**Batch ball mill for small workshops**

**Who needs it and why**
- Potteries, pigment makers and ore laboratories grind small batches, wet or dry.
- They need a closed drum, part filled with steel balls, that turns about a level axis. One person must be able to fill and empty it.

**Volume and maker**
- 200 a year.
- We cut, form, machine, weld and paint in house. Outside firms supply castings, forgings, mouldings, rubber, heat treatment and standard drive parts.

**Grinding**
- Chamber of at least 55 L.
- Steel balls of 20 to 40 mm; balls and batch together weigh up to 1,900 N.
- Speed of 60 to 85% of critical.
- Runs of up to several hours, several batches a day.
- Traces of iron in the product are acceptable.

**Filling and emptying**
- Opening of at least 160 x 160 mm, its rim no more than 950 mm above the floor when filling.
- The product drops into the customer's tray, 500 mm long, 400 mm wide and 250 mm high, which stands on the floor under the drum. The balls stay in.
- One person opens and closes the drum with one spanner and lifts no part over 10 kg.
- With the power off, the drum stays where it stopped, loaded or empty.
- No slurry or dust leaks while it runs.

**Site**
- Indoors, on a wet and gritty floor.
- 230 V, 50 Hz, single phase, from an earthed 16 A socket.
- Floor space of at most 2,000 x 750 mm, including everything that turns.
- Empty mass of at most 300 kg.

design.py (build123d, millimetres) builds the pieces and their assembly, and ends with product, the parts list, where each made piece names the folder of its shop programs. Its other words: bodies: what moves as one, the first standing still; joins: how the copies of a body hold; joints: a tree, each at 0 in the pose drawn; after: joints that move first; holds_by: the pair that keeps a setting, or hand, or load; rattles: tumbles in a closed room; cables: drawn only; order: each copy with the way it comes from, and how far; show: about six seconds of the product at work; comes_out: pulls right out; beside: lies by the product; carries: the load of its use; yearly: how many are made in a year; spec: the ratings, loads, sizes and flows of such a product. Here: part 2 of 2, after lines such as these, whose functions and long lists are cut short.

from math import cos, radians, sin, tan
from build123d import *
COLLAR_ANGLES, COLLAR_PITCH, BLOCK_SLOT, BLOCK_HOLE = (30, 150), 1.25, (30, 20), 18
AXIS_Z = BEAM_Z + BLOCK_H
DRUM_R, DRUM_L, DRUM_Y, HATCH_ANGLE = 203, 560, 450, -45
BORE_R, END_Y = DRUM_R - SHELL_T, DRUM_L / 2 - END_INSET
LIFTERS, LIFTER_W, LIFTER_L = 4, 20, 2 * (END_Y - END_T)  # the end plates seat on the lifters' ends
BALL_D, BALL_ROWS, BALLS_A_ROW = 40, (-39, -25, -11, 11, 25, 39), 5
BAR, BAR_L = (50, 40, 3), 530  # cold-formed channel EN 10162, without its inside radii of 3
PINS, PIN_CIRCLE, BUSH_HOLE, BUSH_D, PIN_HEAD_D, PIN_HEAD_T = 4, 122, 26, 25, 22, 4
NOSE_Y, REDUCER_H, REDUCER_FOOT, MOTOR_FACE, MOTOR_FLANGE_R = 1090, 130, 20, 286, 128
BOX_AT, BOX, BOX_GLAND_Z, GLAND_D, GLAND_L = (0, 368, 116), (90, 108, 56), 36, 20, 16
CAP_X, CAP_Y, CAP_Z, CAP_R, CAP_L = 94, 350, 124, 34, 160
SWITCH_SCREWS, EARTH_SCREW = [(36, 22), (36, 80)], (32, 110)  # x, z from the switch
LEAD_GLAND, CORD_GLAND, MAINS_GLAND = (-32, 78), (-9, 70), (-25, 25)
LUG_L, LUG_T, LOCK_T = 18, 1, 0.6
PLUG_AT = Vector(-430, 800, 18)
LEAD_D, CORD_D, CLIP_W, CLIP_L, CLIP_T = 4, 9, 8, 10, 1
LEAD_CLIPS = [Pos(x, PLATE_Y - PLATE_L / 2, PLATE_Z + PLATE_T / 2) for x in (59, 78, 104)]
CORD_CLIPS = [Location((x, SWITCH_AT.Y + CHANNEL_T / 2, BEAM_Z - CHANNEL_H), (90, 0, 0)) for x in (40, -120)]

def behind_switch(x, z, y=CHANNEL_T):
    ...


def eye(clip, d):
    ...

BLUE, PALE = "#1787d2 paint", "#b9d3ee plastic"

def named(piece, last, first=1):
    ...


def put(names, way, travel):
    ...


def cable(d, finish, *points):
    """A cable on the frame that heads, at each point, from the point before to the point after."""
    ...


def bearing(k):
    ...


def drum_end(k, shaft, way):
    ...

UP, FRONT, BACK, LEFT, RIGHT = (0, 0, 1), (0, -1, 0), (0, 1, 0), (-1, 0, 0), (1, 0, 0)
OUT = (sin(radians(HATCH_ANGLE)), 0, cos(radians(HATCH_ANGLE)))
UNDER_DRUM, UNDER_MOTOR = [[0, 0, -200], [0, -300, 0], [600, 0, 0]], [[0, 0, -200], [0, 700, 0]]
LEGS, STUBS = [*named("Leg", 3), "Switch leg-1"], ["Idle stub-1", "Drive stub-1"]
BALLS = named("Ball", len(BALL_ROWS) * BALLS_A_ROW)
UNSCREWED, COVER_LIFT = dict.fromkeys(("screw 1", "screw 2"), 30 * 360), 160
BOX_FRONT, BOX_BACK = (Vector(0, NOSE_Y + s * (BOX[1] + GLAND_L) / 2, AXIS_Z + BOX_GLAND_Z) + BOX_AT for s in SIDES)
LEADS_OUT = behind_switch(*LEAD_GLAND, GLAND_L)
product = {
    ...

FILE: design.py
    "cables": [
        # sheathed single cores: live and neutral of the main winding, and the motor's earth
        cable(LEAD_D, PALE, LEADS_OUT + (-4, 0, 0), (105, 1000, 458), (68, 1070, 452), (59, 1120, 456), eye(LEAD_CLIPS[0], LEAD_D), (62, 1128, 545),
              (75, 1106, 615), (48, 1106, 678), (2, 1143, 698), (-34, 1212, 732), (-36, 1300, 750), (-12, 1378, 790), BOX_FRONT + (-5, 0, 0)),
        cable(LEAD_D, PALE, LEADS_OUT, (115, 1000, 458), (90, 1070, 452), (78, 1120, 456), eye(LEAD_CLIPS[1], LEAD_D), (74, 1128, 560),
              (74, 1122, 640), (46, 1159, 695), (27, 1215, 738), (20, 1275, 755), (0, 1355, 788), BOX_FRONT),
        cable(LEAD_D, PALE, LEADS_OUT + (4, 0, 0), (122, 1000, 458), (104, 1070, 452), (104, 1120, 456), eye(LEAD_CLIPS[2], LEAD_D), (100, 1128, 545),
              (82, 1134, 622), (58, 1165, 685), (48, 1215, 728), (36, 1275, 742), (12, 1355, 786), BOX_FRONT + (5, 0, 0)),
        # two cores feed the auxiliary winding through its capacitor; the switch swaps them to reverse
        cable(12, "black rubber", behind_switch(*CORD_GLAND, GLAND_L), (147, 978, 470), (153, 1005, 520), (143, 1085, 548), (132, 1145, 611),
              (108, 1165, 689), (48, 1235, 745), (-46, 1335, 768), (-92, 1405, 760), (-CAP_X, NOSE_Y + CAP_Y - 8, AXIS_Z + CAP_Z)),
        # two leads from the terminal box to the other capacitor
        cable(LEAD_D, "white plastic", BOX_BACK + (3, 0, 0), (15, 1552, 782), (45, 1555, 775), (CAP_X - CAP_R, 1555, AXIS_Z + CAP_Z)),
        cable(LEAD_D, "white plastic", BOX_BACK + (-3, 0, 0), (5, 1575, 787), (35, 1590, 775), (CAP_X - CAP_R, 1590, AXIS_Z + CAP_Z)),
        # three-core mains cord and the frame's earth lead
        cable(CORD_D, "black rubber", behind_switch(*MAINS_GLAND, GLAND_L), (115, 990, 420), (88, 960, 470), (65, 939, 492),
              *[eye(clip, CORD_D) for clip in CORD_CLIPS], (-134, 946, 490), (-170, 965, 400), (-205, 975, 130), (-290, 975, 57),
              (-345, 965, 50), (-395, 925, 8), (-428, 855, 12), PLUG_AT),
        cable(3, "#7aa81e plastic", LEADS_OUT + (0, 0, 5), (124, 962, 484), (145, 948, 494),
              behind_switch(*EARTH_SCREW) + (-LUG_L, 3, 0)),
    ],
    "order": [
        {"put": named("Cross member", 3)}, put("Rail-1", LEFT, 20), put("Rail-2", RIGHT, 20), put(named("Anchor foot", 4), UP, 60),
        put(LEGS + named("Drive leg", 2), UP, 20), put(named("Beam", 2) + ["Drive plate-1"], UP, 60),
        put(named("Foot gusset", 2), BACK, 20), put(named("Foot gusset", 4, 3), FRONT, 20),
        {"group": "drum", "steps": [
            {"put": ["Shell-1"]}, put(named("Lifter", LIFTERS), FRONT, DRUM_L),
            drum_end(1, STUBS[0], FRONT), put("@end 1", FRONT, 40),
            drum_end(2, STUBS[1], BACK), put("@end 2", BACK, 40),
            put(named("Bracket", 2), OUT, 20), put(bearing(1), FRONT, 100), put(bearing(2), BACK, 180),
            *[put(named("Collar screw", 4)[k::2], Vector(LEFT).rotate(Axis.Y, a), 50) for k, a in enumerate(COLLAR_ANGLES)],
            put("Key-1", LEFT, 20), put("Bush half-1", BACK, 80), put("Hub screw-1", LEFT, 60)]},
        put("@drum", UP, 200),
        put(named("Block washer", 4), UP, 20), put(named("Block bolt", 4), UP, 70),
        {"put": named("Block washer", 8, 5), "path": UNDER_DRUM}, {"put": named("Block nut", 4), "path": UNDER_DRUM},
        {"group": "drive", "steps": [
            {"put": ["Reducer-1", "Output shaft-1", "Breather-1", "Motor-1", "Fan cowl-1", "Terminal box-1", "Capacitor-1"]},
            put("Key-2", LEFT, 20),
            {"group": "pin half", "steps": [
                {"put": named("Coupling pin", PINS)}, put(named("Coupling bush", PINS), BACK, 70), put("Pin half-1", BACK, 50),
                put(named("Pin washer", PINS), BACK, 50), put(named("Pin nut", PINS), BACK, 50)]},
            put("@pin half", FRONT, 80), put("Hub screw-2", LEFT, 60)]},
        put(named("Shim", 4), UP, 20), put("@drive", BACK, 300),
        put(named("Foot washer", 4), UP, 10), put(named("Foot bolt", 4), UP, 55),
        {"put": named("Foot washer", 8, 5), "path": UNDER_MOTOR}, {"put": named("Foot nut", 4), "path": UNDER_MOTOR},
        {"put": ["Switch-1", "Switch lever-1"], "path": [[-100, 0, 0], *UNDER_DRUM]},
        *[put(names, BACK, 20) for names in (named("Lock washer", 3), named("Switch screw", 2), "Earth lug-1", "Earth screw-1")],
        {"put": named("Lead clip", 3), "path": [[0, -60, 0], [500, 0, 0]]}, {"put": named("Cord clip", 2), "path": UNDER_DRUM},
        put(["Mains plug-1", "Screen-1"], UP, 20),
        *[{"put": BALLS[k * BALLS_A_ROW:][:BALLS_A_ROW], "path": [Vector(UP).rotate(Axis.Y, -a) * (BORE_R - BALL_D / 2), Vector(OUT) * 300]}
          for k, a in enumerate(BALL_ROWS)],
        {"group": "cover", "steps": [
            {"put": ["Cover plug-1"]}, put("Stop plate-1", OUT, 40), put("Cover-1", OUT, 60), put("Gasket-1", -Vector(OUT), 60)]},
        put("@cover", OUT, 120),
        {"group": "bar", "steps": [{"put": ["Clamp bar-1"]}, put("Bar spine-1", -Vector(OUT), 50)]},
        put("@bar", FRONT, BAR_L),
        {"group": "screws", "steps": [{"put": named("Clamp screw", 2)}, put(named("Lock nut", 2), -Vector(OUT), 80)]},
        put("@screws", OUT, 60),
    ],
    "show": [
        {"move": {"switch": 30}, "seconds": 0.3}, {"move": {"run": 1080}, "seconds": 3.6, "steady": True},
        {"move": {"switch": 0}, "seconds": 0.3}, {"move": UNSCREWED, "seconds": 1},
        {"move": {"bar": BAR_L}, "seconds": 0.8}, {"move": {"cover": COVER_LIFT}, "seconds": 0.8},
    ],
    "beside": ["Screen-1"],
    "carries": [{"on": ["Shell-1"], "newtons": 1900}],  # balls and a wet batch
    "spec": {"volts": 230, "watts": 1500, "loads": [
        {"joint": "run", "newton_metres": 280}, {"on": "Bar spine-1", "newtons": 25000, "way": OUT}]},  # the coupling's rating; both clamp screws at 40 N m
}
